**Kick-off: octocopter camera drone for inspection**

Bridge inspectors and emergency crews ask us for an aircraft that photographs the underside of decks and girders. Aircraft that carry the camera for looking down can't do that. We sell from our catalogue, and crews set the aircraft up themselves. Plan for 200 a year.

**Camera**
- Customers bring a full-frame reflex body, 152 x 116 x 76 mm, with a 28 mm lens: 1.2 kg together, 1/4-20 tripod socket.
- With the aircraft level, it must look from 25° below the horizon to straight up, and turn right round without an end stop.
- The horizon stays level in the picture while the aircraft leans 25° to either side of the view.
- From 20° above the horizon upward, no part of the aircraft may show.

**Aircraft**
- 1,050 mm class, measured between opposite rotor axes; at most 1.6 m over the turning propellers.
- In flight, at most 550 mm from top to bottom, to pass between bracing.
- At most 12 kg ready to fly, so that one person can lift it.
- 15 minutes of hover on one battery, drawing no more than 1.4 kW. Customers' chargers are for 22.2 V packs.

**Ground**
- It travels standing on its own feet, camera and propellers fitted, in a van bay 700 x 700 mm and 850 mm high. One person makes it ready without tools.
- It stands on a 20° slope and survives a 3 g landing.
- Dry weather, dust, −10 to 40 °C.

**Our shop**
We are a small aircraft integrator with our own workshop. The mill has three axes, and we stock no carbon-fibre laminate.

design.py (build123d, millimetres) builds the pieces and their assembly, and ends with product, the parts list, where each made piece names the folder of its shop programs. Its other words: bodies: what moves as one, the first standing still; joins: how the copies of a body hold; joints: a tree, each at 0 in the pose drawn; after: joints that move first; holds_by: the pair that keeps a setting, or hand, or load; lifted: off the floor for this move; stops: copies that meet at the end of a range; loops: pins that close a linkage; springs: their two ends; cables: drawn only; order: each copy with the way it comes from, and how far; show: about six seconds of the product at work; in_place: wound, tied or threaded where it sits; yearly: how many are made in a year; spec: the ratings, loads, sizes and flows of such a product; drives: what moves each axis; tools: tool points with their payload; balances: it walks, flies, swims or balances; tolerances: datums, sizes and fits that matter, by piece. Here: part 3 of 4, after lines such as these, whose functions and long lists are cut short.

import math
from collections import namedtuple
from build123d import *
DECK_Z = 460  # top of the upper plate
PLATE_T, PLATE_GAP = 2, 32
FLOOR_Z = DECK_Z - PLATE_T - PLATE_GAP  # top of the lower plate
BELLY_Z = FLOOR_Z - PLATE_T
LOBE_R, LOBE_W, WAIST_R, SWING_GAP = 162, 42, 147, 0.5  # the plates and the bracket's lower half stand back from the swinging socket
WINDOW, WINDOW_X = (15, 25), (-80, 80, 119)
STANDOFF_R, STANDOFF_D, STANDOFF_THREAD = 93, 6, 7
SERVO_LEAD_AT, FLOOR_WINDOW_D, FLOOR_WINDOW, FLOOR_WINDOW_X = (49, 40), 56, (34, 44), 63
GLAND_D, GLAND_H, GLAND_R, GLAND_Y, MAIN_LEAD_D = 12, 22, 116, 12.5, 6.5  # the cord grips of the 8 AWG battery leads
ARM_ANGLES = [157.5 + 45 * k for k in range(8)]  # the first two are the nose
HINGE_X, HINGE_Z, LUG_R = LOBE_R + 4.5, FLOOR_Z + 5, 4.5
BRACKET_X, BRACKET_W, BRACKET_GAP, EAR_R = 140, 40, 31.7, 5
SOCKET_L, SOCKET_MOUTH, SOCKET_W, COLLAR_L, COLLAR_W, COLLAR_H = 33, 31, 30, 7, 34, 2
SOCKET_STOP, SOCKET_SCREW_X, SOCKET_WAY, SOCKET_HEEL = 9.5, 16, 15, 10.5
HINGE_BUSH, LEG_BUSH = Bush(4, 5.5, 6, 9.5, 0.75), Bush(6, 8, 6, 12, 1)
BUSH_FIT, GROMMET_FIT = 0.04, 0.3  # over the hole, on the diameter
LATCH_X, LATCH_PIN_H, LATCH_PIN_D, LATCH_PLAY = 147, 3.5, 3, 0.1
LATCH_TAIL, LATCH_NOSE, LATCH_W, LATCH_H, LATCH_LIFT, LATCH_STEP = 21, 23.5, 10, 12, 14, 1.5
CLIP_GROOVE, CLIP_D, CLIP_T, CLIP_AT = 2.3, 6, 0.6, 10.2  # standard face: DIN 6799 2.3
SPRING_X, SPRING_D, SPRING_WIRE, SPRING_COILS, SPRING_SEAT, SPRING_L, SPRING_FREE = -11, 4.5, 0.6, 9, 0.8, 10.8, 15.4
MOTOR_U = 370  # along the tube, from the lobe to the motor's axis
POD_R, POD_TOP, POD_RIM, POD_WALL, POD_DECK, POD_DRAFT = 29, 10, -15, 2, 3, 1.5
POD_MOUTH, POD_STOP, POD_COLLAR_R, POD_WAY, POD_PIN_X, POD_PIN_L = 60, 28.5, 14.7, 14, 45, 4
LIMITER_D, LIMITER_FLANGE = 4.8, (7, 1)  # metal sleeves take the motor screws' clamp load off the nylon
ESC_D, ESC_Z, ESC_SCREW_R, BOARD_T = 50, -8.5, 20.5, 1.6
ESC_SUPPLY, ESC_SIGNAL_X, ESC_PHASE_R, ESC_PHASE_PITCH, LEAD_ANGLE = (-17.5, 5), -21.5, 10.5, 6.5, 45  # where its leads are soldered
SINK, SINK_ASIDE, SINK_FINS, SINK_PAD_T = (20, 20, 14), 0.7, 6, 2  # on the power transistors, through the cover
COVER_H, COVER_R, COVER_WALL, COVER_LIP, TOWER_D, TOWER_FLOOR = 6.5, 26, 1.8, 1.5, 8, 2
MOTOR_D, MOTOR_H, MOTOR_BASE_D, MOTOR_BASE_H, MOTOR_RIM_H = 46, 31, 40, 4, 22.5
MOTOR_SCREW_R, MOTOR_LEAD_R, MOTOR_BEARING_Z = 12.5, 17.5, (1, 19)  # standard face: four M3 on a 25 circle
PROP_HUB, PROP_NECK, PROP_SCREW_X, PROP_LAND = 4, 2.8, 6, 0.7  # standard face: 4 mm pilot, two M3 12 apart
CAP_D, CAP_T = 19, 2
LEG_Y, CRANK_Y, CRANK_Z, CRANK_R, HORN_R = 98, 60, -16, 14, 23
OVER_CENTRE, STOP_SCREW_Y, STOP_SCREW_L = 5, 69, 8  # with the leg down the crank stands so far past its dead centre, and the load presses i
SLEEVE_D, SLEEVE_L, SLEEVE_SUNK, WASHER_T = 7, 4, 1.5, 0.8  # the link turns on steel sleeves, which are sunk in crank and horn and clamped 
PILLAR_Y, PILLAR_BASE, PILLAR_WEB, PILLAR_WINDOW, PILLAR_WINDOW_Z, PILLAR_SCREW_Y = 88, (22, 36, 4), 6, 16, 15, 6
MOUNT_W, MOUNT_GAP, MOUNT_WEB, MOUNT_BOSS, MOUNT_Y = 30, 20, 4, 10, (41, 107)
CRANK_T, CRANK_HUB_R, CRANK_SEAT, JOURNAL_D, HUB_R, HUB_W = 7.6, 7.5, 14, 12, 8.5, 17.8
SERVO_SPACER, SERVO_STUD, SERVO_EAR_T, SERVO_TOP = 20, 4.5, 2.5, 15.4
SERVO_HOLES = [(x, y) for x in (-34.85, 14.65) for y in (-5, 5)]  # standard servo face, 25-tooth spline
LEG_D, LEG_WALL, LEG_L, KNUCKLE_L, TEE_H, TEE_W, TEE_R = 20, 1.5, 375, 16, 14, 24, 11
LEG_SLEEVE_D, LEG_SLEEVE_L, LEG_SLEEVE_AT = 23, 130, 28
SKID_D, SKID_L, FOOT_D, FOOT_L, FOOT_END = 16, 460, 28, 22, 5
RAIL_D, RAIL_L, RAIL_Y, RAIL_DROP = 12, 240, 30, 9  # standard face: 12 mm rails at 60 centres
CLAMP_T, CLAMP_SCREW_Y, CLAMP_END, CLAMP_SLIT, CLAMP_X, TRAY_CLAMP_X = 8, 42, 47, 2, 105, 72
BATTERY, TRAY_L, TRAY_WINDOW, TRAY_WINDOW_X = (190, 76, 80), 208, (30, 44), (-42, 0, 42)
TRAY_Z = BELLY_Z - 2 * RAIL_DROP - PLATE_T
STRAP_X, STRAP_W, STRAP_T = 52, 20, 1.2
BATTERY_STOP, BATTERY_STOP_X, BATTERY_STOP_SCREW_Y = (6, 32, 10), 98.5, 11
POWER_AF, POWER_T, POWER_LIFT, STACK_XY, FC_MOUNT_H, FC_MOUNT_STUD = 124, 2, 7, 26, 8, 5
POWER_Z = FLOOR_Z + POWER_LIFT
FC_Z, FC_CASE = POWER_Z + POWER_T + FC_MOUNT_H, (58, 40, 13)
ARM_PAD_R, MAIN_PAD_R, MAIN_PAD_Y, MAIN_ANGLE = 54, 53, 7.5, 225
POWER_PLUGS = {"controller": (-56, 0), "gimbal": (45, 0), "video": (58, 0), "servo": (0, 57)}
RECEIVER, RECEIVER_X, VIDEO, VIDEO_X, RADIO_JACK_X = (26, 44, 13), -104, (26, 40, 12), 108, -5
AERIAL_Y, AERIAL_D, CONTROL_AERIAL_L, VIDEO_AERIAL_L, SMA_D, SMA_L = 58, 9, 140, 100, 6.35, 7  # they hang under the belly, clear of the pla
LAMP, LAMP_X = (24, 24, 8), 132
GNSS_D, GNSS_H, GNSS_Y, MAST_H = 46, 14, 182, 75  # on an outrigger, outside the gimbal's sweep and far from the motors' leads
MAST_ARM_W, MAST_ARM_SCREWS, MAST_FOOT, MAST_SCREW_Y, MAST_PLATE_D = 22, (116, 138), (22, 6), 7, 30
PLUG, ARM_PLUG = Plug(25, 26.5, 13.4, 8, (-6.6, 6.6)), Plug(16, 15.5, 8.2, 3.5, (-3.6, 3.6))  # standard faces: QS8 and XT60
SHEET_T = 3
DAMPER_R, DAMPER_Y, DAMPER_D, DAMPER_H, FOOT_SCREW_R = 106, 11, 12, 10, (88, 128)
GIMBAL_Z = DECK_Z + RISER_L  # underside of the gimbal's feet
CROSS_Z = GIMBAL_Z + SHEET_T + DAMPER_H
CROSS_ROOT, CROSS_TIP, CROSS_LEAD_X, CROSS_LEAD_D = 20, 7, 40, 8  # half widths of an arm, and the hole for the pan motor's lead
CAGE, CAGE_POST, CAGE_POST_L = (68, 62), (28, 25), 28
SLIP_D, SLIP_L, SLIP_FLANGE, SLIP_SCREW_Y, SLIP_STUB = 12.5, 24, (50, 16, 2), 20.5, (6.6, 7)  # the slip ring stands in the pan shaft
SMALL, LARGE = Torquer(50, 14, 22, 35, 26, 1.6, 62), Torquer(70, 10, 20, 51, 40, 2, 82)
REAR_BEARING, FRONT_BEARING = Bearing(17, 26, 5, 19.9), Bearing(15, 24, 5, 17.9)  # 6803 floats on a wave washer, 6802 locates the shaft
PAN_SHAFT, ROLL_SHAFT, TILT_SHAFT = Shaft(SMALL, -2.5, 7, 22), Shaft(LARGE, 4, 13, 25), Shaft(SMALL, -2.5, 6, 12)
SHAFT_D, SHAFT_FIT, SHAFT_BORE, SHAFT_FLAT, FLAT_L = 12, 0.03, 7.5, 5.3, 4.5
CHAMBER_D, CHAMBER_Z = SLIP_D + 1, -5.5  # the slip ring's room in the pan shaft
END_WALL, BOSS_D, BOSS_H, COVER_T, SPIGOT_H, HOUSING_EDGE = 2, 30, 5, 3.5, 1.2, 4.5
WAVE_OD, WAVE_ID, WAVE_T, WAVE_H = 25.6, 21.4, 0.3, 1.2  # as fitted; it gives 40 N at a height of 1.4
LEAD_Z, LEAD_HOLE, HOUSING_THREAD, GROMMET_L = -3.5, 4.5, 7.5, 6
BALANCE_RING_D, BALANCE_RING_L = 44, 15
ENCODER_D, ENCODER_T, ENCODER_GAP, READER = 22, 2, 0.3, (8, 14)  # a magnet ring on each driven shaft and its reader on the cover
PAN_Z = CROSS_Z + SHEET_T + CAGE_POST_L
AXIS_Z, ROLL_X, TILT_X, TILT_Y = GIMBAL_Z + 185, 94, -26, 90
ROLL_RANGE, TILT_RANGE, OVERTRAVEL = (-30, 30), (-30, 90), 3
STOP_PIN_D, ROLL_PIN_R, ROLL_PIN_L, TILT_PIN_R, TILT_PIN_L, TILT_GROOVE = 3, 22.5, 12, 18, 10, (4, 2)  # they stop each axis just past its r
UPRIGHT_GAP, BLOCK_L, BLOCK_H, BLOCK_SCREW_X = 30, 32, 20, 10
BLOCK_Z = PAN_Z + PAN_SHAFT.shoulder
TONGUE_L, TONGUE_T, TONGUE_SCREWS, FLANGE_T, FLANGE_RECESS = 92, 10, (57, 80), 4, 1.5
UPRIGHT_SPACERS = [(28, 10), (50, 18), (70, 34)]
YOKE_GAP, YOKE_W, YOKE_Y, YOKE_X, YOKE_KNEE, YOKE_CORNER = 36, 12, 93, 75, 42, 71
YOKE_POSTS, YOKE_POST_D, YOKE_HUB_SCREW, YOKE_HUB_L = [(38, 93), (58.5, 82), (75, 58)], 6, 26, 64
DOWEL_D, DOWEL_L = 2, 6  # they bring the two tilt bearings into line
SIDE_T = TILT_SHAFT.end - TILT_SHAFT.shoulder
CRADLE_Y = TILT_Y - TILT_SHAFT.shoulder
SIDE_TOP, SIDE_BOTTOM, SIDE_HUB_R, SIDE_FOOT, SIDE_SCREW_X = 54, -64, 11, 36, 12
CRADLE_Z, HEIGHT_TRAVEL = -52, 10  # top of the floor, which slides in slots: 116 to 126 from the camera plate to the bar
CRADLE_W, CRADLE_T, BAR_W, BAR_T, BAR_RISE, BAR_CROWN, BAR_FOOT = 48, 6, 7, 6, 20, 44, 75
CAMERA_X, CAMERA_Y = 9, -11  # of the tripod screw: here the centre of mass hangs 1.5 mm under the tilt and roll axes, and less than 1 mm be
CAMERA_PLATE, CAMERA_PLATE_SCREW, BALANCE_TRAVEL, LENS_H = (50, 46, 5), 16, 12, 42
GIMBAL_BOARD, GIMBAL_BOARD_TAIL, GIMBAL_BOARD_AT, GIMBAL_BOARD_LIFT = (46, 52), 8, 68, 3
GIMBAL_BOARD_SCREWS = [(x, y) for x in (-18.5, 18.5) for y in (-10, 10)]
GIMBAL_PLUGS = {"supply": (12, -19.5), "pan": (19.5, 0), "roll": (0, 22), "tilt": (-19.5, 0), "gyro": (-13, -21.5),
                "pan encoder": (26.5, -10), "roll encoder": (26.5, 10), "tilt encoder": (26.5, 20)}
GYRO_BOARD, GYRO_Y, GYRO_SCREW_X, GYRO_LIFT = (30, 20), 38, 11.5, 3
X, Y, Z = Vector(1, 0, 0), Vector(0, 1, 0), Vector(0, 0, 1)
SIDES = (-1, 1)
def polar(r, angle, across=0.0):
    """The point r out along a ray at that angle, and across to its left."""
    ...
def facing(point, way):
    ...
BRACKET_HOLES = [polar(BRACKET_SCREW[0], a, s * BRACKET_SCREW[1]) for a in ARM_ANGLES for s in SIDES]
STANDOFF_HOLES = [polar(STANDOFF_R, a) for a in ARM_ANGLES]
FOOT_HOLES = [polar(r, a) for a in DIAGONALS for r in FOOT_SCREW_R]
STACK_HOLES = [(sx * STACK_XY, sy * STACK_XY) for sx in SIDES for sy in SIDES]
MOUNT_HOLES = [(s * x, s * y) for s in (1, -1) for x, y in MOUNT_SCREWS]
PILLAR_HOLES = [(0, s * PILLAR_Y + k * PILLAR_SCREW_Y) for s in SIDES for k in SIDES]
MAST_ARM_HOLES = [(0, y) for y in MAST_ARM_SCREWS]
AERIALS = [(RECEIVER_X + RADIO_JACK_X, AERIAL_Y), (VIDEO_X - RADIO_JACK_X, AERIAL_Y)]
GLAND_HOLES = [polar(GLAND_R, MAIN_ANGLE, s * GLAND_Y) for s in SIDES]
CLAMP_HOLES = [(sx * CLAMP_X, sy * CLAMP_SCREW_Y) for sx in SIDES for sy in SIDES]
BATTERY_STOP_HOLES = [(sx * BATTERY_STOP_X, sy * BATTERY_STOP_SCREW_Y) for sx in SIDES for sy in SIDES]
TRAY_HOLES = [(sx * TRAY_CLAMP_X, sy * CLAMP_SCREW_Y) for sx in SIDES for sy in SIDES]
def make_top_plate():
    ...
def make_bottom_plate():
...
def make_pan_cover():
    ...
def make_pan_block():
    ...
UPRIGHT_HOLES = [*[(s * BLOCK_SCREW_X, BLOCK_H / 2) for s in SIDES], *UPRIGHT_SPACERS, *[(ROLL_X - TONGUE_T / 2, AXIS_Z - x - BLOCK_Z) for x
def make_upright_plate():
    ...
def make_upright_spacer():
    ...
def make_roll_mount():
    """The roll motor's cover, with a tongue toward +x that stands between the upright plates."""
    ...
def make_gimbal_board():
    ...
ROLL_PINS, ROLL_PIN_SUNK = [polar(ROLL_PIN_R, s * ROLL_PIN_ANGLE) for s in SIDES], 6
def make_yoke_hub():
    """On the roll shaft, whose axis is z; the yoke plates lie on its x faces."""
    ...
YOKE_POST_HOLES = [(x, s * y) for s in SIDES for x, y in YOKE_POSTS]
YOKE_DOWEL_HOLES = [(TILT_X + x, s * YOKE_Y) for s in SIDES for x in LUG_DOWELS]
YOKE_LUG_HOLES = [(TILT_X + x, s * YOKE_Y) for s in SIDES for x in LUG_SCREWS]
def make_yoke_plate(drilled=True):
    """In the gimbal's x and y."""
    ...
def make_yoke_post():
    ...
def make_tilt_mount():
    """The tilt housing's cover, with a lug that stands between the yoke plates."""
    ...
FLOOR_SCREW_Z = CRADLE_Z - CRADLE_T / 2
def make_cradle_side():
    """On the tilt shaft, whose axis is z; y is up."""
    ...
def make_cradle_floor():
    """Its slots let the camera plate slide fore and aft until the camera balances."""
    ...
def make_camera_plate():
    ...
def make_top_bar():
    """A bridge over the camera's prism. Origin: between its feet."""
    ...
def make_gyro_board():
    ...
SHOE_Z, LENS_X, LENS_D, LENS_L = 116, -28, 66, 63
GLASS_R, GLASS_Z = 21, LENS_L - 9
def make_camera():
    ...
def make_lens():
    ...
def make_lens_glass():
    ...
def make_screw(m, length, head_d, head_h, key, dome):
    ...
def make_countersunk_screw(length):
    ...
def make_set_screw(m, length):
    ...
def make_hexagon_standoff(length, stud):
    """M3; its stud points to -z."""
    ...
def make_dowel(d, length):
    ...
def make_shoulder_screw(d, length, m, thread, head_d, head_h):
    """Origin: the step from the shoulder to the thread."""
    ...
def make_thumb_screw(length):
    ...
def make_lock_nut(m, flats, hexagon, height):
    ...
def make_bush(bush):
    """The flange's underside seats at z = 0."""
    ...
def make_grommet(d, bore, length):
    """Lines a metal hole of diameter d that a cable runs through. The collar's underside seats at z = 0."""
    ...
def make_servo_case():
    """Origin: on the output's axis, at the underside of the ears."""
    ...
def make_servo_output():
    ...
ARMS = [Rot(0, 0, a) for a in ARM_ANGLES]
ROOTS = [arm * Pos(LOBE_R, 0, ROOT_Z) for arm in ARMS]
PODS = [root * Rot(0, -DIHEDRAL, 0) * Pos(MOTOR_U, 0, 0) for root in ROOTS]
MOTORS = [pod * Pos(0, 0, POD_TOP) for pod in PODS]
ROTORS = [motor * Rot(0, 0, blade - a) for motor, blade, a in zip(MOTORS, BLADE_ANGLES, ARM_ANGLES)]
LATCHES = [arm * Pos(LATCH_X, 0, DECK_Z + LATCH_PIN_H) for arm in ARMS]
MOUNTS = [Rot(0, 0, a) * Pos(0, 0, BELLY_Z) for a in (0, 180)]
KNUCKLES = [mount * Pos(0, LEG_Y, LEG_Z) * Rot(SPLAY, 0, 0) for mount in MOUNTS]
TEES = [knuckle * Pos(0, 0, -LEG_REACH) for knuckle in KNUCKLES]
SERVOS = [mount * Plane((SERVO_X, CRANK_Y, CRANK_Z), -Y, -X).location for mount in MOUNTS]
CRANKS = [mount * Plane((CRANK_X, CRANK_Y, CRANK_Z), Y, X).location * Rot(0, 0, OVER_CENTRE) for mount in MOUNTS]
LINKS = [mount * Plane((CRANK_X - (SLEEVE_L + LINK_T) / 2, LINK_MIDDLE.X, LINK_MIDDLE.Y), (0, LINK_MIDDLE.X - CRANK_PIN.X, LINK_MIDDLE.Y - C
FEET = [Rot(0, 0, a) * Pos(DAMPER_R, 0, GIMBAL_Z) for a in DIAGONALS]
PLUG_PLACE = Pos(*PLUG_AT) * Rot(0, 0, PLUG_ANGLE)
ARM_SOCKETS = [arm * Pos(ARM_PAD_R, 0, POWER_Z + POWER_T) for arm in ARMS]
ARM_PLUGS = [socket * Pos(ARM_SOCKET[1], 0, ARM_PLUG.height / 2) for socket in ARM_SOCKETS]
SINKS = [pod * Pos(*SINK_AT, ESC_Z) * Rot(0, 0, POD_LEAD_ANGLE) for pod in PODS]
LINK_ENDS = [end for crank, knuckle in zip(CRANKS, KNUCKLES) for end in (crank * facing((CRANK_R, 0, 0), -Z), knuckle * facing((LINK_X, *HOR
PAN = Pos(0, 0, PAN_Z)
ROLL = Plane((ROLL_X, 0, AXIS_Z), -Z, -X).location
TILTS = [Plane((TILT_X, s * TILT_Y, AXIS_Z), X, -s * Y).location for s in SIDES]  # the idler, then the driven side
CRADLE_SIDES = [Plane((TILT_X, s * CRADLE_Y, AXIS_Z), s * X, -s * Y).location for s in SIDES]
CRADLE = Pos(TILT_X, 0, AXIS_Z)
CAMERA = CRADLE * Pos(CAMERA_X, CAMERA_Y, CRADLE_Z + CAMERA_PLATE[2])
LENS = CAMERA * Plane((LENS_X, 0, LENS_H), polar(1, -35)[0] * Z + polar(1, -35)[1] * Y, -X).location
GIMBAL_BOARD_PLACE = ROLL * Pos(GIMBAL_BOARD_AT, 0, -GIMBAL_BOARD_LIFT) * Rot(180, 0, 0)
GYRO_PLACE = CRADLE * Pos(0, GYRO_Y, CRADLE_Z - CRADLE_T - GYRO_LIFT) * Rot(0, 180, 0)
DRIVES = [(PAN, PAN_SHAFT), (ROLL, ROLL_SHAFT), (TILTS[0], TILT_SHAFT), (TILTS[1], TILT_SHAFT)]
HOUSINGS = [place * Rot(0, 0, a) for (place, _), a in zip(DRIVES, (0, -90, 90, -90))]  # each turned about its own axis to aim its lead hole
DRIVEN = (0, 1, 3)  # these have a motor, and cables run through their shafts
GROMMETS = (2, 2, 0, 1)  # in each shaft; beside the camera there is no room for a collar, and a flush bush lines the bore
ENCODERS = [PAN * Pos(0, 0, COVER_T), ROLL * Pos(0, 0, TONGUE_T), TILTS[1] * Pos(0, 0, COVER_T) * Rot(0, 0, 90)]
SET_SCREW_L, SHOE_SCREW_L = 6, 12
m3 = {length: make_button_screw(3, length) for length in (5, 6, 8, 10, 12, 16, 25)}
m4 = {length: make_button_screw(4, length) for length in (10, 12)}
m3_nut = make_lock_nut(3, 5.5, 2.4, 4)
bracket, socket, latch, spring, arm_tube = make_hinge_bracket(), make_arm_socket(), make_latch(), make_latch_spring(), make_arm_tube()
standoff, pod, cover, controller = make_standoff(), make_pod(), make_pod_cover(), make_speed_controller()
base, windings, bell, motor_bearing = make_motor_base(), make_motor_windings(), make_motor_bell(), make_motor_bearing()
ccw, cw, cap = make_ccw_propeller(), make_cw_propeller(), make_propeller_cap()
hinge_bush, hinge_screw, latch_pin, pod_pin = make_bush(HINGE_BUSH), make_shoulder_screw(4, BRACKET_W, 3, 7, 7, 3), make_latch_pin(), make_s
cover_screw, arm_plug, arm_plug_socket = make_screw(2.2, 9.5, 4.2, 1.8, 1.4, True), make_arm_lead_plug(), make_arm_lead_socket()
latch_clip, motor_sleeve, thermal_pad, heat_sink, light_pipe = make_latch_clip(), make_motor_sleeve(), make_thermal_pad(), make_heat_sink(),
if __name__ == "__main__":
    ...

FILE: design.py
    mount, knuckle, crank, link, leg_tube, tee = make_leg_mount(), make_leg_knuckle(), make_leg_crank(), make_leg_link(), make_leg_tube(), make_skid_tee()
    skid, skid_foot, servo, servo_output, servo_spacer = make_skid(), make_skid_foot(), make_servo_case(), make_servo_output(), make_hexagon_standoff(SERVO_SPACER, SERVO_STUD)
    leg_bush, leg_screw, leg_nut = make_bush(LEG_BUSH), make_shoulder_screw(6, MOUNT_W, 5, 9.5, 10, 4.5), make_lock_nut(5, 8, 4.7, 6.2)
    pillar, link_sleeve, link_washer = make_leg_pillar(), make_tube(SLEEVE_D, 1.45, SLEEVE_L + SLEEVE_SUNK), make_tube(9, 2.35, WASHER_T)
    stop_screw, leg_sleeve = make_set_screw(4, STOP_SCREW_L), make_tube(LEG_SLEEVE_D, (LEG_SLEEVE_D - LEG_D + 0.4) / 2, LEG_SLEEVE_L)
    battery_stop, aerial_nut = make_battery_stop(), make_thin_nut(SMA_D, 8, 2)
    rail, clamp, strap, gland, gland_nut = make_rail(), make_rail_clamp(), make_strap(), make_gland(), make_thin_nut(GLAND_D, 18, 5)
    board_post, fc_mount, damper = make_tube(6, 1.5, POWER_LIFT), make_rubber_mount(8, FC_MOUNT_H, FC_MOUNT_STUD), make_rubber_mount(DAMPER_D, DAMPER_H)
    riser, foot, damper_screw, cage_post, upright, upright_spacer = make_gimbal_riser(), make_gimbal_foot(), make_countersunk_screw(6), make_cage_post(), make_upright_plate(), make_upright_spacer()
    housing, tilt_shaft, tilt_mount, yoke, yoke_post, side = make_motor_housing(), make_tilt_shaft(), make_tilt_mount(), make_yoke_plate(), make_yoke_post(), make_cradle_side()
    rear_inner, rear_outer, front_inner, front_outer = make_inner_ring(REAR_BEARING), make_outer_ring(REAR_BEARING), make_inner_ring(FRONT_BEARING), make_outer_ring(FRONT_BEARING)
    set_screw, board_spacer, gyro_spacer, gyro_screw = make_set_screw(3, SET_SCREW_L), make_tube(6, 1.4, GIMBAL_BOARD_LIFT), make_tube(4, 0.9, GYRO_LIFT), make_screw(2, 10, 3.8, 2, 1.5, False)
    shafts = [PAN * Rot(0, 0, 180), ROLL, TILTS[0] * Rot(0, 0, 180), TILTS[1]]  # each with its flat toward the set screw
    small, large = Pos(0, 0, -depth(SMALL) / 2), Pos(0, 0, -depth(LARGE) / 2)
    arm_grommet, lead_grommet, shaft_grommet = make_grommet(SOCKET_WAY, 13, SOCKET_STOP), make_grommet(LEAD_HOLE, 3.2, GROMMET_L), make_grommet(SHAFT_BORE, 6.5, GROMMET_L)
    wave_washer, encoder_ring, encoder_reader = make_wave_washer(), make_encoder_ring(), make_encoder_reader()
    dowel, roll_pin = make_dowel(DOWEL_D, DOWEL_L), make_dowel(STOP_PIN_D, ROLL_PIN_L)
    assembly = Compound(children=[
        Pos(0, 0, BELLY_Z) * make_bottom_plate(),  # Bottom plate-1
        Pos(0, 0, DECK_Z - PLATE_T) * make_top_plate(),  # Top plate-1
        *[Pos(*p, FLOOR_Z) * standoff for p in STANDOFF_HOLES],  # Standoff
        *[facing((*p, BELLY_Z), -Z) * m3[8] for p in BRACKET_HOLES + STANDOFF_HOLES],  # Belly screw
        *[Pos(*p, DECK_Z) * m3[8] for p in BRACKET_HOLES + STANDOFF_HOLES],  # Deck screw
        *[arm * Pos(LOBE_R, 0, FLOOR_Z) * bracket for arm in ARMS],  # Hinge bracket
        *[arm * facing((HINGE_X, -BRACKET_W / 2, HINGE_Z), Y) * hinge_screw for arm in ARMS],  # Hinge screw
        *[arm * facing((HINGE_X, -BRACKET_W / 2, HINGE_Z), -Y) * m3_nut for arm in ARMS],  # Hinge nut
        *[place * latch for place in LATCHES],  # Latch
        *[place * facing((0, LATCH_W / 2 + 0.05, 0), Y) * latch_pin for place in LATCHES],  # Latch pin
        *[place * Plane((0, LATCH_W / 2 + 0.05 - CLIP_AT, 0), -Z, -Y).location * latch_clip for place in LATCHES],  # Latch clip
        *[arm * Pos(LATCH_X + SPRING_X, 0, DECK_Z - SPRING_SEAT) * spring for arm in ARMS],  # Latch spring
        *[root * socket for root in ROOTS],  # Arm socket
        *[arm * facing((HINGE_X, s * SOCKET_W / 2, HINGE_Z), s * Y) * hinge_bush for arm in ARMS for s in SIDES],  # Hinge bush
        *[root * Pos(SOCKET_SCREW_X, 0, SOCKET_TOP) * m3[5] for root in ROOTS],  # Socket screw
        *[root * SOCKET_AXIS.offset(SOCKET_STOP).location * arm_grommet for root in ROOTS],  # Arm grommet
        *[root * SOCKET_AXIS.offset(SOCKET_STOP).location * arm_tube for root in ROOTS],  # Arm tube
        *[place * arm_plug for place in ARM_PLUGS],  # Arm lead plug
        *[place * arm_plug_socket for place in ARM_SOCKETS],  # Arm lead socket
        *[place * pod for place in PODS[:2]],  # Nose pod
        *[place * pod for place in PODS[2:]],  # Pod
        *[place * Pos(-POD_PIN_X, 0, -POD_COLLAR_R) * pod_pin for place in PODS],  # Pod pin
        *[place * Pos(0, 0, ESC_Z + BOARD_T) * Rot(180, 0, 0) * controller for place in PODS],  # Speed controller
        *[place * thermal_pad for place in SINKS],  # Thermal pad
        *[place * Pos(0, 0, -SINK_PAD_T) * heat_sink for place in SINKS],  # Heat sink
        *[place * facing((*LIGHT_PIPE_AT, POD_RIM - COVER_H), -Z) * light_pipe for place in PODS],  # Light pipe
        *[place * Pos(0, 0, POD_RIM) * cover for place in PODS],  # Pod cover
        *[place * facing((*p, ESC_Z - TOWER_FLOOR), -Z) * cover_screw for place in PODS for p in ESC_HOLES],  # Cover screw
        *[place * base for place in MOTORS],  # Motor base
        *[place * windings for place in MOTORS],  # Motor windings
        *[place * Pos(0, 0, z) * motor_bearing for place in MOTORS for z in MOTOR_BEARING_Z],  # Motor bearing
        *[place * facing((*p, -POD_DECK), -Z) * motor_sleeve for place in MOTORS for p in MOTOR_HOLES],  # Motor sleeve
        *[place * facing((*p, -POD_DECK - LIMITER_FLANGE[1]), -Z) * m3[8] for place in MOTORS for p in MOTOR_HOLES],  # Motor screw
        *[place * bell for place in ROTORS],  # Motor bell
        *[place * Pos(0, 0, MOTOR_H + PROP_HUB / 2) * ccw for place in ROTORS[0::2]],  # CCW propeller
        *[place * Pos(0, 0, MOTOR_H + PROP_HUB / 2) * cw for place in ROTORS[1::2]],  # CW propeller
        *[place * Pos(0, 0, MOTOR_H + PROP_HUB) * cap for place in ROTORS],  # Propeller cap
        *[place * Pos(s * PROP_SCREW_X, 0, MOTOR_H + PROP_HUB + CAP_T) * m3[10] for place in ROTORS for s in SIDES],  # Propeller screw
        *[place * mount for place in MOUNTS],  # Leg mount
        *[place * Pos(0, PILLAR_Y, PLATE_T) * pillar for place in MOUNTS],  # Leg pillar
        *[Pos(*p, FLOOR_Z + PILLAR_BASE[2]) * m3[10] for p in MOUNT_HOLES],  # Mount screw
        *[Pos(*p, DECK_Z) * m3[8] for p in PILLAR_HOLES],  # Pillar screw
        *[place * servo for place in SERVOS],  # Servo case
        *[place * Rot(0, 0, 180 - OVER_CENTRE) * servo_output for place in SERVOS],  # Servo output
        *[place * facing((*p, SERVO_EAR_T + SERVO_SPACER), -Z) * servo_spacer for place in SERVOS for p in SERVO_HOLES],  # Servo spacer
        *[place * facing((*p, 0), -Z) * m3[8] for place in SERVOS for p in SERVO_HOLES],  # Servo screw
        *[place * crank for place in CRANKS],  # Leg crank
        *[place * facing((0, 0, CRANK_SEAT), -Z) * m3[10] for place in CRANKS],  # Crank screw
        *[place * Pos(*STOP_SCREW_AT, CRANK_Z + CRANK_HUB_R + STOP_SCREW_L) * stop_screw for place in MOUNTS],  # Crank stop
        *[place * link for place in LINKS],  # Leg link
        *[place * Pos(0, 0, -SLEEVE_SUNK) * link_sleeve for place in LINK_ENDS],  # Link sleeve
        *[place * Pos(0, 0, SLEEVE_L) * link_washer for place in LINK_ENDS],  # Link washer
        *[place * Pos(0, 0, SLEEVE_L + WASHER_T) * m4[12] for place in LINK_ENDS],  # Link screw
        *[place * knuckle for place in KNUCKLES],  # Leg knuckle
        *[place * facing((s * HUB_W / 2, 0, 0), s * X) * leg_bush for place in KNUCKLES for s in SIDES],  # Leg bush
        *[place * facing((MOUNT_W / 2, 0, 0), -X) * leg_screw for place in KNUCKLES],  # Leg pivot
        *[place * facing((MOUNT_W / 2, 0, 0), X) * leg_nut for place in KNUCKLES],  # Leg nut
        *[place * Pos(0, 0, TEE_H) * leg_tube for place in TEES],  # Leg tube
        *[place * Pos(0, 0, TEE_H + LEG_SLEEVE_AT) * leg_sleeve for place in TEES],  # Leg sleeve
        *[place * facing((LEG_D / 2, 0, TEE_H + z), X) * m3[8] for place in TEES for z in LEG_TUBE_HOLES],  # Leg screw
        *[place * tee for place in TEES],  # Skid tee
        *[place * Plane((-SKID_L / 2, 0, 0), Y, X).location * skid for place in TEES],  # Skid
        *[place * facing((0, 0, -TEE_R), -Z) * m3[25] for place in TEES],  # Skid screw
        *[place * facing((s * SKID_L / 2, 0, 0), s * X) * skid_foot for place in TEES for s in SIDES],  # Skid foot
        *[facing((-RAIL_L / 2, s * RAIL_Y, BELLY_Z - RAIL_DROP), X) * rail for s in SIDES],  # Rail
        *[Plane((s * CLAMP_X, 0, BELLY_Z), Y, -X).location * clamp for s in SIDES],  # Rail clamp
        *[Plane((s * TRAY_CLAMP_X, 0, TRAY_Z + PLATE_T), Y, X).location * clamp for s in SIDES],  # Rail clamp
        *[Pos(*p, FLOOR_Z) * m3[16] for p in CLAMP_HOLES],  # Clamp screw
        *[facing((*p, TRAY_Z), -Z) * m3[16] for p in TRAY_HOLES],  # Clamp screw
        Pos(0, 0, TRAY_Z) * make_battery_tray(),  # Battery tray-1
        *[Pos(s * BATTERY_STOP_X, 0, TRAY_Z) * battery_stop for s in SIDES],  # Battery stop
        *[Pos(*p, TRAY_Z + PLATE_T) * m3[8] for p in BATTERY_STOP_HOLES],  # Stop screw
        Pos(0, 0, TRAY_Z) * make_battery(),  # Battery-1
        *[Pos(s * STRAP_X, 0, TRAY_Z) * strap for s in SIDES],  # Strap
        PLUG_PLACE * Rot(0, 0, 180) * make_plug_half(PLUG, True),  # Battery plug-1
        PLUG_PLACE * Rot(0, 0, 180) * make_plug_half(PLUG, False),  # Battery socket-1
        *[Pos(*p, BELLY_Z) * Rot(180, 0, -MAIN_ANGLE) * gland for p in GLAND_HOLES],  # Cable gland
        *[Pos(*p, FLOOR_Z) * Rot(0, 0, MAIN_ANGLE) * gland_nut for p in GLAND_HOLES],  # Gland nut
        *[Pos(*p, FLOOR_Z) * board_post for p in STACK_HOLES],  # Board post
        *[facing((*p, BELLY_Z), -Z) * m3[5] for p in STACK_HOLES],  # Post screw
        Pos(0, 0, POWER_Z) * make_power_board(),  # Power board-1
        *[Pos(*p, POWER_Z + POWER_T) * fc_mount for p in STACK_HOLES],  # Controller mount

        Pos(0, 0, FC_Z) * make_flight_controller(),  # Flight controller-1
        *[Pos(*p, FC_Z + 1.5) * m3[5] for p in STACK_HOLES],  # Controller screw
        Pos(RECEIVER_X, 0, FLOOR_Z) * make_radio(RECEIVER, 1),  # Receiver-1
        Pos(VIDEO_X, 0, FLOOR_Z) * Rot(0, 0, 180) * make_radio(VIDEO, -1),  # Video transmitter-1
        Pos(*AERIALS[0], BELLY_Z) * make_aerial(CONTROL_AERIAL_L),  # Control aerial-1
        Pos(*AERIALS[1], BELLY_Z) * make_aerial(VIDEO_AERIAL_L),  # Video aerial-1
        *[Pos(*p, FLOOR_Z) * aerial_nut for p in AERIALS],  # Aerial nut
        Pos(LAMP_X, 0, BELLY_Z) * make_status_lamp(),  # Status lamp-1
        Pos(0, 0, DECK_Z) * make_mast_arm(),  # Mast arm-1
        *[Pos(*p, DECK_Z + SHEET_T) * m3[10] for p in MAST_ARM_HOLES],  # Outrigger screw
        *[facing((*p, DECK_Z - PLATE_T), -Z) * m3_nut for p in MAST_ARM_HOLES],  # Outrigger nut
        Pos(0, GNSS_Y, DECK_Z + SHEET_T) * make_mast(),  # Mast-1
        *[facing((*p, DECK_Z), -Z) * m3[8] for p in MAST_HOLES],  # Mast screw
        Pos(0, GNSS_Y, DECK_Z + SHEET_T + MAST_H) * make_gnss(),  # Satellite receiver-1
        *[place * foot for place in FEET],  # Gimbal foot
        *[Pos(*p, DECK_Z) * riser for p in FOOT_HOLES],  # Gimbal riser
        *[facing((*p, DECK_Z - PLATE_T), -Z) * m3[8] for p in FOOT_HOLES],  # Riser screw
        *[Pos(*p, GIMBAL_Z + SHEET_T) * m3[8] for p in FOOT_HOLES],  # Foot screw
        *[Pos(*p, GIMBAL_Z + SHEET_T) * damper for p in DAMPER_HOLES],  # Damper
        *[facing((*p, GIMBAL_Z), -Z) * damper_screw for p in DAMPER_HOLES],  # Damper screw
        *[Pos(*p, CROSS_Z + SHEET_T) * m3[6] for p in DAMPER_HOLES],  # Cross screw
        Pos(0, 0, CROSS_Z) * make_cross_plate(),  # Cross plate-1
        Pos(CROSS_LEAD_X, 0, CROSS_Z + SHEET_T) * make_grommet(CROSS_LEAD_D, 5, SHEET_T),  # Plate grommet-1
        Pos(0, 0, CROSS_Z) * make_slip_ring_case(),  # Slip ring case-1
        Pos(0, 0, CROSS_Z) * make_slip_ring_rotor(),  # Slip ring rotor-1
        *[facing((*p, CROSS_Z - SLIP_FLANGE[2]), -Z) * m3[5] for p in SLIP_HOLES],  # Slip ring screw
        *[Pos(*p, CROSS_Z + SHEET_T) * cage_post for p in CAGE_HOLES],  # Cage post
        *[facing((*p, CROSS_Z), -Z) * m3[8] for p in CAGE_HOLES],  # Cage screw
        *[Pos(*p, PAN_Z + COVER_T) * m3[8] for p in CAGE_HOLES],  # Cage screw
        *[place * housing for place in (HOUSINGS[0], *HOUSINGS[2:])],  # Motor housing
        HOUSINGS[1] * make_roll_housing(),  # Roll housing-1
        *[HOUSINGS[k] * facing((DRIVES[k][1].motor.housing / 2, 0, LEAD_Z), X) * lead_grommet for k in DRIVEN],  # Lead grommet
        *[place * facing((0, 0, z), out) * shaft_grommet for (place, shaft), count in zip(DRIVES, GROMMETS) for z, out in ((CHAMBER_Z if shaft is PAN_SHAFT else shaft_profile(shaft)[0][1], -Z), (shaft.end, Z))[:count]],  # Shaft grommet
        TILTS[1] * Pos(0, 0, TILT_SHAFT.end - GROMMET_L) * make_tube(SHAFT_BORE + GROMMET_FIT, 0.65, GROMMET_L),  # Shaft bush-1
        *[place * Pos(0, 0, -depth(shaft.motor) - REAR_BEARING.width - WAVE_H) * wave_washer for place, shaft in DRIVES],  # Wave washer
        *[place * Pos(0, 0, ENCODER_GAP) * encoder_ring for place in ENCODERS],  # Encoder ring
        *[place * encoder_reader for place in ENCODERS],  # Encoder reader
        *[place * Pos(*p, FLANGE_T if shaft is ROLL_SHAFT else COVER_T) * m3[10] for place, shaft in DRIVES for p in housing_holes(shaft.motor)],  # Housing screw
        *[place * Pos(0, 0, -depth(shaft.motor) - REAR_BEARING.width) * rear_inner for place, shaft in DRIVES],  # Rear inner ring
        *[place * Pos(0, 0, -depth(shaft.motor) - REAR_BEARING.width) * rear_outer for place, shaft in DRIVES],  # Rear outer ring
        *[place * Pos(0, 0, shaft.bearing) * front_inner for place, shaft in DRIVES],  # Front inner ring
        *[place * Pos(0, 0, shaft.bearing) * front_outer for place, shaft in DRIVES],  # Front outer ring
        *[place * facing((SHAFT_FLAT + SET_SCREW_L, 0, (shaft.shoulder + shaft.end) / 2), X) * set_screw for place, (_, shaft) in zip(shafts, DRIVES)],  # Set screw
        *[place * small * make_stator(SMALL) for place in HOUSINGS[::3]],  # Gimbal stator
        *[place * small * make_windings(SMALL) for place in HOUSINGS[::3]],  # Gimbal windings
        *[place * small * make_rotor(SMALL) for place in HOUSINGS[::3]],  # Gimbal rotor
        TILTS[0] * facing((0, 0, shaft_steps(TILT_SHAFT)[2][1] + BALANCE_RING_L), -Z) * make_balance_ring(),  # Balance ring-1
        ROLL * large * make_stator(LARGE),  # Roll stator-1
        ROLL * large * make_windings(LARGE),  # Roll windings-1
        ROLL * large * make_rotor(LARGE),  # Roll rotor-1
        shafts[0] * make_pan_shaft(),  # Pan shaft-1
        shafts[1] * make_roll_shaft(),  # Roll shaft-1
        *[place * tilt_shaft for place in shafts[2:]],  # Tilt shaft
        PAN * make_pan_cover(),  # Pan cover-1
        Pos(0, 0, BLOCK_Z) * make_pan_block(),  # Pan block-1
        *[Plane((0, y, BLOCK_Z), X, -Y).location * upright for y in (-UPRIGHT_GAP / 2, UPRIGHT_GAP / 2 + SHEET_T)],  # Upright plate
        *[facing((x, -UPRIGHT_GAP / 2, BLOCK_Z + z), Y) * upright_spacer for x, z in UPRIGHT_SPACERS],  # Upright spacer
        *[facing((x, s * (UPRIGHT_GAP / 2 + SHEET_T), BLOCK_Z + z), s * Y) * m3[8] for s in SIDES for x, z in UPRIGHT_HOLES],  # Upright screw
        ROLL * make_roll_mount(),  # Roll mount-1
        GIMBAL_BOARD_PLACE * make_gimbal_board(),  # Gimbal board-1
        *[GIMBAL_BOARD_PLACE * Pos(*p, -GIMBAL_BOARD_LIFT) * board_spacer for p in GIMBAL_BOARD_SCREWS],  # Board spacer
        *[GIMBAL_BOARD_PLACE * Pos(*p, BOARD_T) * m3[10] for p in GIMBAL_BOARD_SCREWS],  # Board screw
        ROLL * Pos(0, 0, ROLL_SHAFT.shoulder) * make_yoke_hub(),  # Yoke hub-1
        *[ROLL * Pos(*p, ROLL_SHAFT.shoulder + ROLL_PIN_SUNK - ROLL_PIN_L) * roll_pin for p in ROLL_PINS],  # Roll stop pin
        *[Pos(0, 0, AXIS_Z + z) * yoke for z in (-YOKE_GAP / 2 - PLATE_T, YOKE_GAP / 2)],  # Yoke plate
        *[Pos(*p, AXIS_Z - YOKE_GAP / 2) * yoke_post for p in YOKE_POST_HOLES],  # Yoke post
        *[facing((*p, AXIS_Z + s * (YOKE_GAP / 2 + PLATE_T)), s * Z) * m3[8] for s in SIDES for p in YOKE_POST_HOLES + YOKE_LUG_HOLES],  # Yoke screw
        *[facing((YOKE_X, y * YOKE_HUB_SCREW, AXIS_Z + s * (YOKE_GAP / 2 + PLATE_T)), s * Z) * m4[10] for s in SIDES for y in SIDES],  # Hub screw
        *[place * tilt_mount for place in TILTS],  # Tilt mount
        *[facing((*p, AXIS_Z + s * (YOKE_GAP / 2 + PLATE_T)), -s * Z) * dowel for p in YOKE_DOWEL_HOLES for s in SIDES],  # Yoke dowel
        *[place * side for place in CRADLE_SIDES],  # Cradle side
        CRADLE_SIDES[0] * Pos(0, TILT_PIN_R, SIDE_T - TILT_PIN_L) * make_dowel(STOP_PIN_D, TILT_PIN_L),  # Tilt stop pin-1
        CRADLE * Pos(0, 0, CRADLE_Z - CRADLE_T) * make_cradle_floor(),  # Cradle floor-1
        *[CRADLE * facing((x * SIDE_SCREW_X, s * CRADLE_Y, FLOOR_SCREW_Z), s * Y) * m3[12] for s in SIDES for x in SIDES],  # Floor screw
        CRADLE * Pos(CAMERA_X, CAMERA_Y, CRADLE_Z) * make_camera_plate(),  # Camera plate-1
        *[CRADLE * facing((CAMERA_X, CAMERA_Y + s * CAMERA_PLATE_SCREW, CRADLE_Z - CRADLE_T), -Z) * m4[10] for s in SIDES],  # Balance screw
        CRADLE * facing((CAMERA_X, CAMERA_Y, CRADLE_Z), -Z) * make_screw(6.35, 9.5, 11.1, 3.4, 4, True),  # Tripod screw-1
        CRADLE * Pos(0, 0, SIDE_TOP) * make_top_bar(),  # Top bar-1
        *[CRADLE * Pos(0, s * (CRADLE_Y - SIDE_T / 2), SIDE_TOP + BAR_T) * m3[10] for s in SIDES],  # Bar screw
        CAMERA * Pos(-CAMERA_X, 0, SHOE_Z + SHOE_SCREW_L) * make_thumb_screw(SHOE_SCREW_L),  # Shoe screw-1
        GYRO_PLACE * make_gyro_board(),  # Gyro board-1
        *[GYRO_PLACE * Pos(s * GYRO_SCREW_X, 0, -GYRO_LIFT) * gyro_spacer for s in SIDES],  # Gyro spacer
        *[GYRO_PLACE * Pos(s * GYRO_SCREW_X, 0, BOARD_T) * gyro_screw for s in SIDES],  # Gyro screw
        CAMERA * make_camera(),  # Camera-1
        LENS * make_lens(),  # Lens-1
        LENS * Pos(0, 0, GLASS_Z) * make_lens_glass(),  # Lens glass-1
    ])


# ---------------------------------------------------------------- product
def of(name, k, n=1):
    """The k-th set of n copies."""
    return [f"{name}-{n * k + i + 1}" for i in range(n)]


def one(name, k):
    return f"{name}-{k + 1}"


def point(place, *p):
    return list((place * Pos(*p)).position)


def way(place, *v):
    return list(((place * Pos(*v)).position - place.position).normalized())


def put(names, towards=Z, travel=40):
    return {"put": [names] if isinstance(names, str) else names, "from": list(towards), "travel": travel}


def thread(d, pitch, start, end, male=False):
    return {"male": male, "d": d, "pitch": pitch, "from": list(start), "to": list(end)}


def made(name, material, finish, **more):
    return {name: {"folder": name.lower().replace(" ", "_"), "material": material, "finish": finish, **more}}


def bought(name, what, material, finish, grams, **more):
    return {name: {"bought": what, "material": material, "finish": finish, "grams": grams, **more}}


def standard(what, *names):
    return {name: {"bought": what, "finish": "blackened steel"} for name in names}


ALUMINIUM, NYLON, PLAIN_NYLON, SPRING_STEEL = "aluminium 6061-T6", "PA6-GF30", "PA6", "stainless steel 304"
LAMINATE = "phenolic laminate"
STIFF_SHEET = ALUMINIUM
RED, BLACK, CARBON = "#a3162b anodised", "black anodised", "#26282c plastic"
ROTOR_MOTOR = "brushless outrunner motor 4114, 400 KV, 22.2 V 500 W, shaft 4"
SERVO = "retract servo 40 x 20, metal gears, 6 V, 2 N m, 270 degrees, 25-tooth spline"
SMALL_MOTOR, LARGE_MOTOR = "frameless torque motor 50 x 14, bore 26, 0.42 N m at 0.9 A", "frameless torque motor 70 x 10, bore 40, 0.75 N m at 0.9 A"
MAIN_PLUG, SLIP_RING = "anti-spark battery plug QS8-S, two 8 mm poles, 110 A, 180 A peak, pair", "capsule slip ring 12.5 mm with flange, 18 ways of 2 A, gold contacts"
SEALED = "bearing steel, sealed type 2RS"  # the gimbal's bearings are 6803-2RS and 6802-2RS: their faces lie in the rotors' dust and spray
CAMERA_KIT = "full-frame digital reflex camera 152 x 116 x 76 with 28 mm f/2.8 lens"
POD_NAMES = ["Nose pod-1", "Nose pod-2", *of("Pod", 0, 6)]
PROP_NAMES = [one("CW propeller" if k % 2 else "CCW propeller", k // 2) for k in range(8)]
EIGHT, TWO = range(8), range(2)
RETRACT = 180 + OVER_CENTRE  # of the crank, from its stop to the far dead centre
SHINGLE = 13  # for folding, each propeller is turned so far from square to its arm, and overlaps the next like a tile
ROLL_STOPS, TILT_STOPS = [[low - OVERTRAVEL, high + OVERTRAVEL] for low, high in (ROLL_RANGE, TILT_RANGE)]

# The four gimbal bearings: housing, shaft, cover, the piece on the shaft, and the motor's stator, windings and rotor
UNITS = [("Motor housing-1", "Pan shaft-1", "Pan cover-1", "Pan block-1", ("Gimbal stator-1", "Gimbal windings-1", "Gimbal rotor-1")),
         ("Roll housing-1", "Roll shaft-1", "Roll mount-1", "Yoke hub-1", ("Roll stator-1", "Roll windings-1", "Roll rotor-1")),
         ("Motor housing-2", "Tilt shaft-1", "Tilt mount-1", "Cradle side-1", ()),
         ("Motor housing-3", "Tilt shaft-2", "Tilt mount-2", "Cradle side-2", ("Gimbal stator-2", "Gimbal windings-2", "Gimbal rotor-2"))]


def if_driven(name, k):
    return [one(name, DRIVEN.index(k))] if k in DRIVEN else []


def shaft_grommets(k):
    liners = [*of("Shaft grommet", 0, sum(GROMMETS)), "Shaft bush-1"]
    return liners[2 * DRIVEN.index(k):][:2] if k in DRIVEN else []


def on_shaft(k):
    return UNITS[k][4][2] if k in DRIVEN else "Balance ring-1"


def link_end(k):
    return [one(name, k) for name in ("Link sleeve", "Link washer", "Link screw")]


def stop_pins(k):
    return ([], of("Roll stop pin", 0, 2), ["Tilt stop pin-1"], [])[k]


def unit_fixed(k):
    housing, _, cover, _, motor = UNITS[k]
    return [housing, cover, *motor[:2], *if_driven("Lead grommet", k), *if_driven("Encoder reader", k), one("Wave washer", k), one("Rear outer ring", k), one("Front outer ring", k), *of("Housing screw", k, 4)]


def unit_turning(k):
    _, shaft, _, driven, _ = UNITS[k]
    return [shaft, driven, on_shaft(k), *shaft_grommets(k), *if_driven("Encoder ring", k), *stop_pins(k), one("Rear inner ring", k), one("Front inner ring", k), one("Set screw", k)]


def unit_joins(k):
    """Only the inner rings are pressed, the front one wet with retaining compound, so that it still locates the aluminium shaft in the cold.
    The compound also fixes the front outer ring, and takes the play out of the hub, whose set screw bears on a flat."""
    housing, shaft, cover, driven, motor = UNITS[k]
    pressed = [(one("Rear inner ring", k), shaft), (one("Front inner ring", k), shaft), *[(name, housing) for name in if_driven("Lead grommet", k)],
               *[(name, shaft) for name in shaft_grommets(k)], *[(pin, driven) for pin in stop_pins(k)]]
    bonded = [(one("Front outer ring", k), cover), (driven, shaft), (on_shaft(k), shaft), *[(stator, housing) for stator in motor[:1]],
              *[(ring, shaft) for ring in if_driven("Encoder ring", k)], *[(reader, cover) for reader in if_driven("Encoder reader", k)]]
    return [*[[*pair, "press"] for pair in pressed], *[[*pair, "glue"] for pair in bonded]]


def unit_group(k):
    housing, shaft, cover, driven, motor = UNITS[k]
    out, flat = Vector(way(DRIVES[k][0], 0, 0, 1)), (-X, -Z, -X, X)[k]
    spindle = [{"put": [shaft]}, *[put(name, s * out) for name, s in zip(shaft_grommets(k), SIDES)], put(on_shaft(k), out, 60), put([one("Rear inner ring", k), one("Rear outer ring", k)], -out),
               put([one("Front inner ring", k), one("Front outer ring", k)], out)]
    windings = [put(if_driven("Lead grommet", k), way(HOUSINGS[k], 1, 0, 0), 15), put(list(motor[:2]), out)] if motor else []
    encoder = [put(name, out) for part in ("Encoder ring", "Encoder reader") for name in if_driven(part, k)]
    return [{"group": f"spindle {k + 1}", "steps": spindle},
            {"group": f"motor {k + 1}", "steps": [{"put": [housing]}, put(one("Wave washer", k), out), *windings, put(f"@spindle {k + 1}", out, 60), put(cover, out, 50), put(of("Housing screw", k, 4), out, 30),
                                                  *encoder, put(driven, out), put(one("Set screw", k), flat, 30), *[put(pin, out, 25) for pin in stop_pins(k)]]}]


def arm_groups(k):
    """With the pod bonded and pinned, the plug's leads are pushed through the free bore from the root, bare ends first, and soldered to the speed controller before it is covered."""
    up, out, side = Vector(way(PODS[k], 0, 0, 1)), Vector(way(PODS[k], 1, 0, 0)), Vector(way(ARMS[k], 0, 1, 0))
    motor = [one("Motor base", k), one("Motor windings", k), one("Motor bell", k), *of("Motor bearing", k, 2)]
    return [{"group": f"pod {k + 1}", "steps": [{"put": [POD_NAMES[k]]}, put(of("Motor sleeve", k, 4), -up), put(motor, up), put(of("Motor screw", k, 4), -up)]},
            {"group": f"arm {k + 1}", "steps": [{"put": [one("Arm socket", k)]}, put(one("Hinge bush", 2 * k), -side, 15), put(one("Hinge bush", 2 * k + 1), side, 15),
                                                put(one("Arm grommet", k), out), put(one("Arm tube", k), out), put(one("Socket screw", k)), put(f"@pod {k + 1}", out, 50),
                                                *[put(one(name, k), -up) for name in ("Pod pin", "Speed controller", "Thermal pad", "Pod cover")], put(of("Cover screw", k, 3), -up),
                                                put([one("Heat sink", k), one("Light pipe", k)], -up)]}]


def leg_groups(j):
    x, down = Vector(way(MOUNTS[j], 1, 0, 0)), Vector(way(KNUCKLES[j], 0, 0, -1))
    screws = of("Leg screw", j, 4)
    return [{"group": f"skid {j + 1}", "steps": [{"put": [one("Skid tee", j)]}, put(one("Skid", j), x, SKID_L), put(one("Skid screw", j), down),
                                                 put(one("Skid foot", 2 * j), -x), put(one("Skid foot", 2 * j + 1), x)]},
            {"group": f"leg {j + 1}", "steps": [{"put": [one("Leg knuckle", j)]}, put(one("Leg bush", 2 * j), -x, 15), put(one("Leg bush", 2 * j + 1), x, 15), put(one("Leg tube", j), down),
                                                put(one("Leg sleeve", j), down, LEG_SLEEVE_L + 40), put(f"@skid {j + 1}", down), put(screws, x, 20), put(one("Leg link", j), x),
                                                *[put(name, x) for name in link_end(2 * j + 1)]]},
            {"group": f"retract {j + 1}", "steps": [
                {"put": [one("Leg mount", j)]}, put(one("Leg crank", j), -x, 50), put(one("Crank stop", j), Z, 15),
                put(f"@leg {j + 1}", down), put(one("Leg pivot", j), -x, 50), put(one("Leg nut", j), x), *[put(name, -x) for name in link_end(2 * j)],
                put(of("Servo spacer", j, 4), x, 20), put([one("Servo case", j), one("Servo output", j)], x), put(of("Servo screw", j, 4), x), put(one("Crank screw", j), -x)]}]


def cable(d, finish, *stations):
    """Stations: body, place, point and direction in that place."""
    return {"d": d, "finish": finish, "through": [[body, point(place, *p), way(place, *v)] for body, place, p, v in stations]}


def loom(d, finishes, *stations):
    """Three cores that lie together round one way."""
    middle, cores = cable(d, None, *stations)["through"], [[] for _ in finishes]
    last = Vector(middle[0][2])
    side = Plane((0, 0, 0), z_dir=last).x_dir
    for body, at, heading in middle:
        ahead = Vector(heading)
        side, last = side - (last + ahead) * side.dot(ahead) / (1 + last.dot(ahead)), ahead  # the bundle doesn't twist
        for k, core in enumerate(cores):
            core.append([body, list(Vector(at) + side.rotate(Axis((0, 0, 0), ahead), 120 * k) * 0.6 * d), heading])
    return [{"d": d, "finish": finish, "through": core} for finish, core in zip(finishes, cores)]


HERE, BOARD_TOP, SOCKET_Z = Location(), POWER_Z + POWER_T, FC_Z + 7
RED_WIRE, BLACK_WIRE, SIGNAL_WIRE = "#d2381e rubber", "black rubber", "#d98a1f plastic"
PHASES, THREE_WIRE = [BLACK_WIRE] * 3, [BLACK_WIRE, RED_WIRE, SIGNAL_WIRE]


def arm_cables(k):
    """Supply pair from the arm's plug and signal lead from the flight controller to the speed controller, and the motor's three phases.
    Plus and minus lie together, so that their fields cancel. The bow between plug and hinge holds 25 mm of slack, of which folding takes 22."""
    arm, ray, pod = f"arm {k + 1}", ARMS[k] * Pos(0, 0, FLOOR_Z), PODS[k]
    root, pads = pod * Pos(-MOTOR_U, 0, 0), ESC_Z + BOARD_T
    case = (FC_CASE[0] if ARM_ANGLES[k] % 180 in (22.5, 157.5) else FC_CASE[1]) / 2

    def bow(z):
        return [("frame", ray, (STANDOFF_R + 6, -8.5, z), X), ("frame", ray, (BRACKET_X - 15, 22, z + 1), X)]

    supply = [cable(2.8, colour, ("frame", ARM_PLUGS[k], (ARM_PLUG.length, y, 0), X), *bow(14.5 + s * 1.5), (arm, root, (-10, -s * 1.5, 1.5), X), (arm, root, (SOCKET_STOP, -s * 1.5, 0), X),
                    (arm, pod, (-POD_MOUTH, -s * 1.5, 1.5), X), (arm, pod, (-POD_R + 1, -s * 2.5, 2.5), X), (arm, pod, (ESC_SUPPLY[0], -s * ESC_SUPPLY[1], pads), -Z))
              for s, y, colour in zip(SIDES, ARM_PLUG.poles, (BLACK_WIRE, RED_WIRE))]
    signal = cable(1.6, SIGNAL_WIRE, ("frame", ray, ((case - 3.5) / math.cos(math.radians(22.5)), 0, SOCKET_Z - FLOOR_Z), X), ("frame", ray, (ARM_PAD_R + 18, 0, 21), X), *bow(19),
                   (arm, root, (-10, 4.2, 2), X), (arm, root, (SOCKET_STOP, 4.2, 0), X), (arm, pod, (-POD_MOUTH, 4, -2), X), (arm, pod, (-POD_R + 1, 0, -1.5), X), (arm, pod, (ESC_SIGNAL_X, 0, pads), -Z))
    bundle = [polar(MOTOR_LEAD_R + out, POD_LEAD_ANGLE, across) for out, across in ((-0.9, 1.5), (1.7, 0), (-0.9, -1.5))]
    phases = [cable(2.8, BLACK_WIRE, (arm, pod, (x, -y, pads), (*polar(0.3, POD_LEAD_ANGLE), 1)), (arm, pod, (*p, POD_TOP - POD_DECK + 1), Z), (arm, pod, (*p, POD_TOP + MOTOR_BASE_H + 1), Z))
              for p, (x, y) in zip(bundle, ESC_PHASE_PADS)]
    return [*supply, signal, *phases]


def main_leads(s, colour):
    """From the power board through a gland to the plug, and from its socket to the battery."""
    ray, y, belly, turn = Rot(0, 0, MAIN_ANGLE), s * PLUG.poles[1], Pos(0, 0, BELLY_Z), 3 * MAIN_LEAD_D + 0.5
    return [cable(MAIN_LEAD_D, colour, ("frame", ray, (MAIN_PAD_R, s * MAIN_PAD_Y, BOARD_TOP), (0.16, 0, 1)), ("frame", ray, (MAIN_PAD_R + turn, s * MAIN_PAD_Y, FLOOR_Z + 6 + turn), X),
                  ("frame", ray, (GLAND_R - turn, s * (GLAND_Y - 3), FLOOR_Z + 6 + turn), (1, s * 0.15, 0)), ("frame", ray, (GLAND_R, s * GLAND_Y, FLOOR_Z + 6), -Z),
                  ("frame", ray, (GLAND_R, s * GLAND_Y, BELLY_Z - GLAND_H), -Z), ("frame", PLUG_PLACE, (-PLUG.length, y, 0), X)),
            cable(MAIN_LEAD_D, colour, ("frame", PLUG_PLACE, (PLUG.length, y, 0), X), ("frame", PLUG_PLACE, (PLUG.length + turn, y, -turn), -Z), ("frame", PLUG_PLACE, (PLUG.length, y, -2 * turn), -X),
                  ("frame", belly, (-118 + y, -104, -80), (0, 1, 0.3)), ("frame", belly, (-122 + y, -46, -58), (0, 1, 0.2)), ("frame", belly, (-BATTERY[0] / 2, -19 - y, -54), X))]


def aerial_lead(at, size):
    x, y = at
    return cable(1.2, BLACK_WIRE, ("frame", HERE, (x, size[1] / 2 + 4, FLOOR_Z + size[2] / 2), Y), ("frame", HERE, (x, y - 4.5, FLOOR_Z + 9.5), Y), ("frame", HERE, (x, y, BELLY_Z + SMA_L), -Z))


def on_gimbal_board(plug, towards):
    return "upright", GIMBAL_BOARD_PLACE, (*GIMBAL_PLUGS[plug], BOARD_T + 4), towards


def round_the_board(plug):
    """Up past the gimbal board's lower edge and into a socket."""
    x, y = GIMBAL_PLUGS[plug]
    return ("upright", GIMBAL_BOARD_PLACE, (x + 11, 0.9 * y, BOARD_T + 16), -X), on_gimbal_board(plug, -Z)


def pan_way(plug, x, y):
    """From the slip ring's rotor up the pan shaft, and between the upright plates to the gimbal board."""
    block, lane = Pos(0, 0, BLOCK_Z), 2 * y + x
    return (("upright", HERE, (x, y, CROSS_Z + SLIP_L + SLIP_STUB[1]), Z), ("upright", block, (x, y, BLOCK_H), Z), ("upright", block, (14, lane, 33 - x), X),
            ("upright", block, (60, lane, 26 - x), (1, 0, -0.7)), ("upright", block, (90, lane, 16 - x), X), *round_the_board(plug))


def to_slip_ring(y, z):
    """Down through the cross plate's grommet, and along under it."""
    bottom = CROSS_Z - SLIP_FLANGE[2]
    return ("frame", HERE, (CROSS_LEAD_X, y, CROSS_Z), -Z), ("frame", HERE, (CROSS_LEAD_X - 7, y + 2, bottom - z), -X), ("frame", HERE, (8, y + 2, bottom - z), -X), ("frame", HERE, (3, y + 2, bottom), Z)


def roll_way(plug, y, z, *end):
    """From the gimbal board round the roll housing and through its shaft into the yoke."""
    back = ROLL_X + depth(LARGE) + END_WALL + BOSS_H
    return (on_gimbal_board(plug, Z), ("upright", HERE, (back + 3 + z, 3 * y, AXIS_Z - 38), Z), ("upright", HERE, (back + 6.5 + z, y, AXIS_Z - 9), Z),
            ("upright", HERE, (back - 2.5, y, AXIS_Z + z), -X), ("yoke", HERE, (ROLL_X - ROLL_SHAFT.end + 1, y, AXIS_Z + z), -X), *end)


TILT_LEAD = (TILT_X, TILT_Y - LEAD_Z, AXIS_Z - SMALL.housing / 2)
TILT_BACK = TILT_Y + depth(SMALL) + END_WALL + BOSS_H
DECK, YOKE, READER_END = Pos(0, 0, DECK_Z), Pos(0, 0, AXIS_Z), ENCODER_D / 2 + ENCODER_GAP + READER[0]
CABLES = [
    *[lead for k in EIGHT for lead in arm_cables(k)], *main_leads(1, BLACK_WIRE), *main_leads(-1, RED_WIRE),
    # Power board to flight controller; receiver; video transmitter; their two aerials; status lamp
    cable(2.5, SIGNAL_WIRE, ("frame", HERE, (*POWER_PLUGS["controller"], BOARD_TOP + 4), Z), ("frame", HERE, (-46, 3, SOCKET_Z + 1), X), ("frame", HERE, (-FC_CASE[0] / 2 + 4, 3, SOCKET_Z), X)),
    *loom(1.2, THREE_WIRE, ("frame", HERE, (RECEIVER_X + RECEIVER[0] / 2 - 4, -4, FLOOR_Z + RECEIVER[2] / 2), X), ("frame", HERE, (-60, -4, SOCKET_Z + 2), X), ("frame", HERE, (-FC_CASE[0] / 2 + 4, -3, SOCKET_Z), X)),
    cable(2, SIGNAL_WIRE, ("frame", HERE, (*POWER_PLUGS["video"], BOARD_TOP + 4), Z), ("frame", HERE, (66, 0, BOARD_TOP + 12), X), ("frame", HERE, (VIDEO_X - VIDEO[0] / 2 + 4, 0, FLOOR_Z + VIDEO[2] / 2), X)),
    aerial_lead(AERIALS[0], RECEIVER), aerial_lead(AERIALS[1], VIDEO),
    cable(2, SIGNAL_WIRE, ("frame", HERE, (LAMP_X, 0, BELLY_Z), Z), ("frame", HERE, (LAMP_X, 0, FLOOR_Z + 8), Z), ("frame", HERE, (LAMP_X - 12, -4, FLOOR_Z + 19), -X),
          ("frame", HERE, (45, -10, SOCKET_Z + 2), -X), ("frame", HERE, (FC_CASE[0] / 2 - 4, -6, SOCKET_Z), -X)),
    # Satellite receiver, six screened cores for supply, position and compass: down the mast, over the tail of the deck and in at its last window
    cable(3, BLACK_WIRE, ("frame", DECK, (MAST_PLATE_D / 2 + 3, GNSS_Y, SHEET_T + MAST_H), -Z), ("frame", DECK, (5.5, GNSS_Y, 38), -Z), ("frame", DECK, (28, GNSS_Y - 24, 16), (1, -1, 0)),
          ("frame", DECK, (106, 84, 17), (0.5, -1, 0)), ("frame", DECK, (WINDOW_X[2], 38, 15), (0, -1, -0.1)), ("frame", DECK, (WINDOW_X[2] + 3, 6, 1), -Z), ("frame", DECK, (WINDOW_X[2] - 7, 6, -9), -X),
          ("frame", HERE, (45, 10, SOCKET_Z + 2), -X), ("frame", HERE, (FC_CASE[0] / 2 - 4, 6, SOCKET_Z), -X)),
    # Servo leads: up through the belly, under the power board's edge and into their sockets
    *[core for mount in MOUNTS for core in loom(1.3, THREE_WIRE, ("frame", mount, (SERVO_LEAD_AT[0], CRANK_Y - 10.1, CRANK_Z), -Y), ("frame", mount, (*SERVO_LEAD_AT, -6), Z), ("frame", mount, (*SERVO_LEAD_AT, 0), Z),
                                                ("frame", mount, (45, 44, 5.5), (-1, 1, 0)), ("frame", mount, (21, 64, 5.5), (-1, 0.5, 0)), ("frame", mount, (12, 67, 15), Z),
                                                ("frame", mount, (6, 62, 23), (-6, -5, 0)), ("frame", mount, (*POWER_PLUGS["servo"], 15), -Z))],
    # Gimbal, up to the slip ring: supply, commands and video from the plug in the hatch's bay; the pan motor's phases; its encoder
    cable(3.4, BLACK_WIRE, ("frame", HERE, (*POWER_PLUGS["gimbal"], BOARD_TOP + 6), Z), ("frame", DECK, (POWER_PLUGS["gimbal"][0], 0, -9), Z),
          ("frame", HERE, (-2, -3, CROSS_Z - SLIP_FLANGE[2]), Z)),
    *loom(1.2, PHASES, ("frame", PAN, (SMALL.od / 2 - SMALL.rim, 0, LEAD_Z), X), ("frame", PAN, (SMALL.housing / 2 + 1, 0, LEAD_Z), X), ("frame", PAN, (CROSS_LEAD_X, -1, LEAD_Z - 9), -Z), *to_slip_ring(-1, 5)),
    cable(1.5, BLACK_WIRE, ("frame", ENCODERS[0], (READER_END, 2, 1), X), ("frame", ENCODERS[0], (CAGE[0] / 2, 2, 1), X), ("frame", PAN, (CROSS_LEAD_X + 1, 1.5, -3), -Z), *to_slip_ring(1.5, 5)),
    # The same three, from the slip ring on
    cable(3.4, BLACK_WIRE, *pan_way("supply", 0, -1.5)), *loom(1.2, PHASES, *pan_way("pan", 0.9, 1.6)), cable(1.5, BLACK_WIRE, *pan_way("pan encoder", -1.9, 1.2)),
    # The roll motor's phases and its encoder
    *loom(1.2, PHASES, ("upright", ROLL, (0, -LARGE.od / 2 + LARGE.rim, LEAD_Z), -Y), ("upright", ROLL, (0, -LARGE.housing / 2 - 1, LEAD_Z), -Y), ("upright", ROLL, (10, -LARGE.housing / 2 - 10, LEAD_Z), X),
          ("upright", ROLL, (50, -32, -16), (1, 0.6, -0.2)), on_gimbal_board("roll", -Z)),

    cable(1.5, BLACK_WIRE, ("upright", ENCODERS[1], (READER_END, 0, 1), X), ("upright", ENCODERS[1], (TONGUE_L, -8, 1), X), ("upright", ROLL, (TONGUE_L + 20, -9, -6), -Z), *round_the_board("roll encoder")),
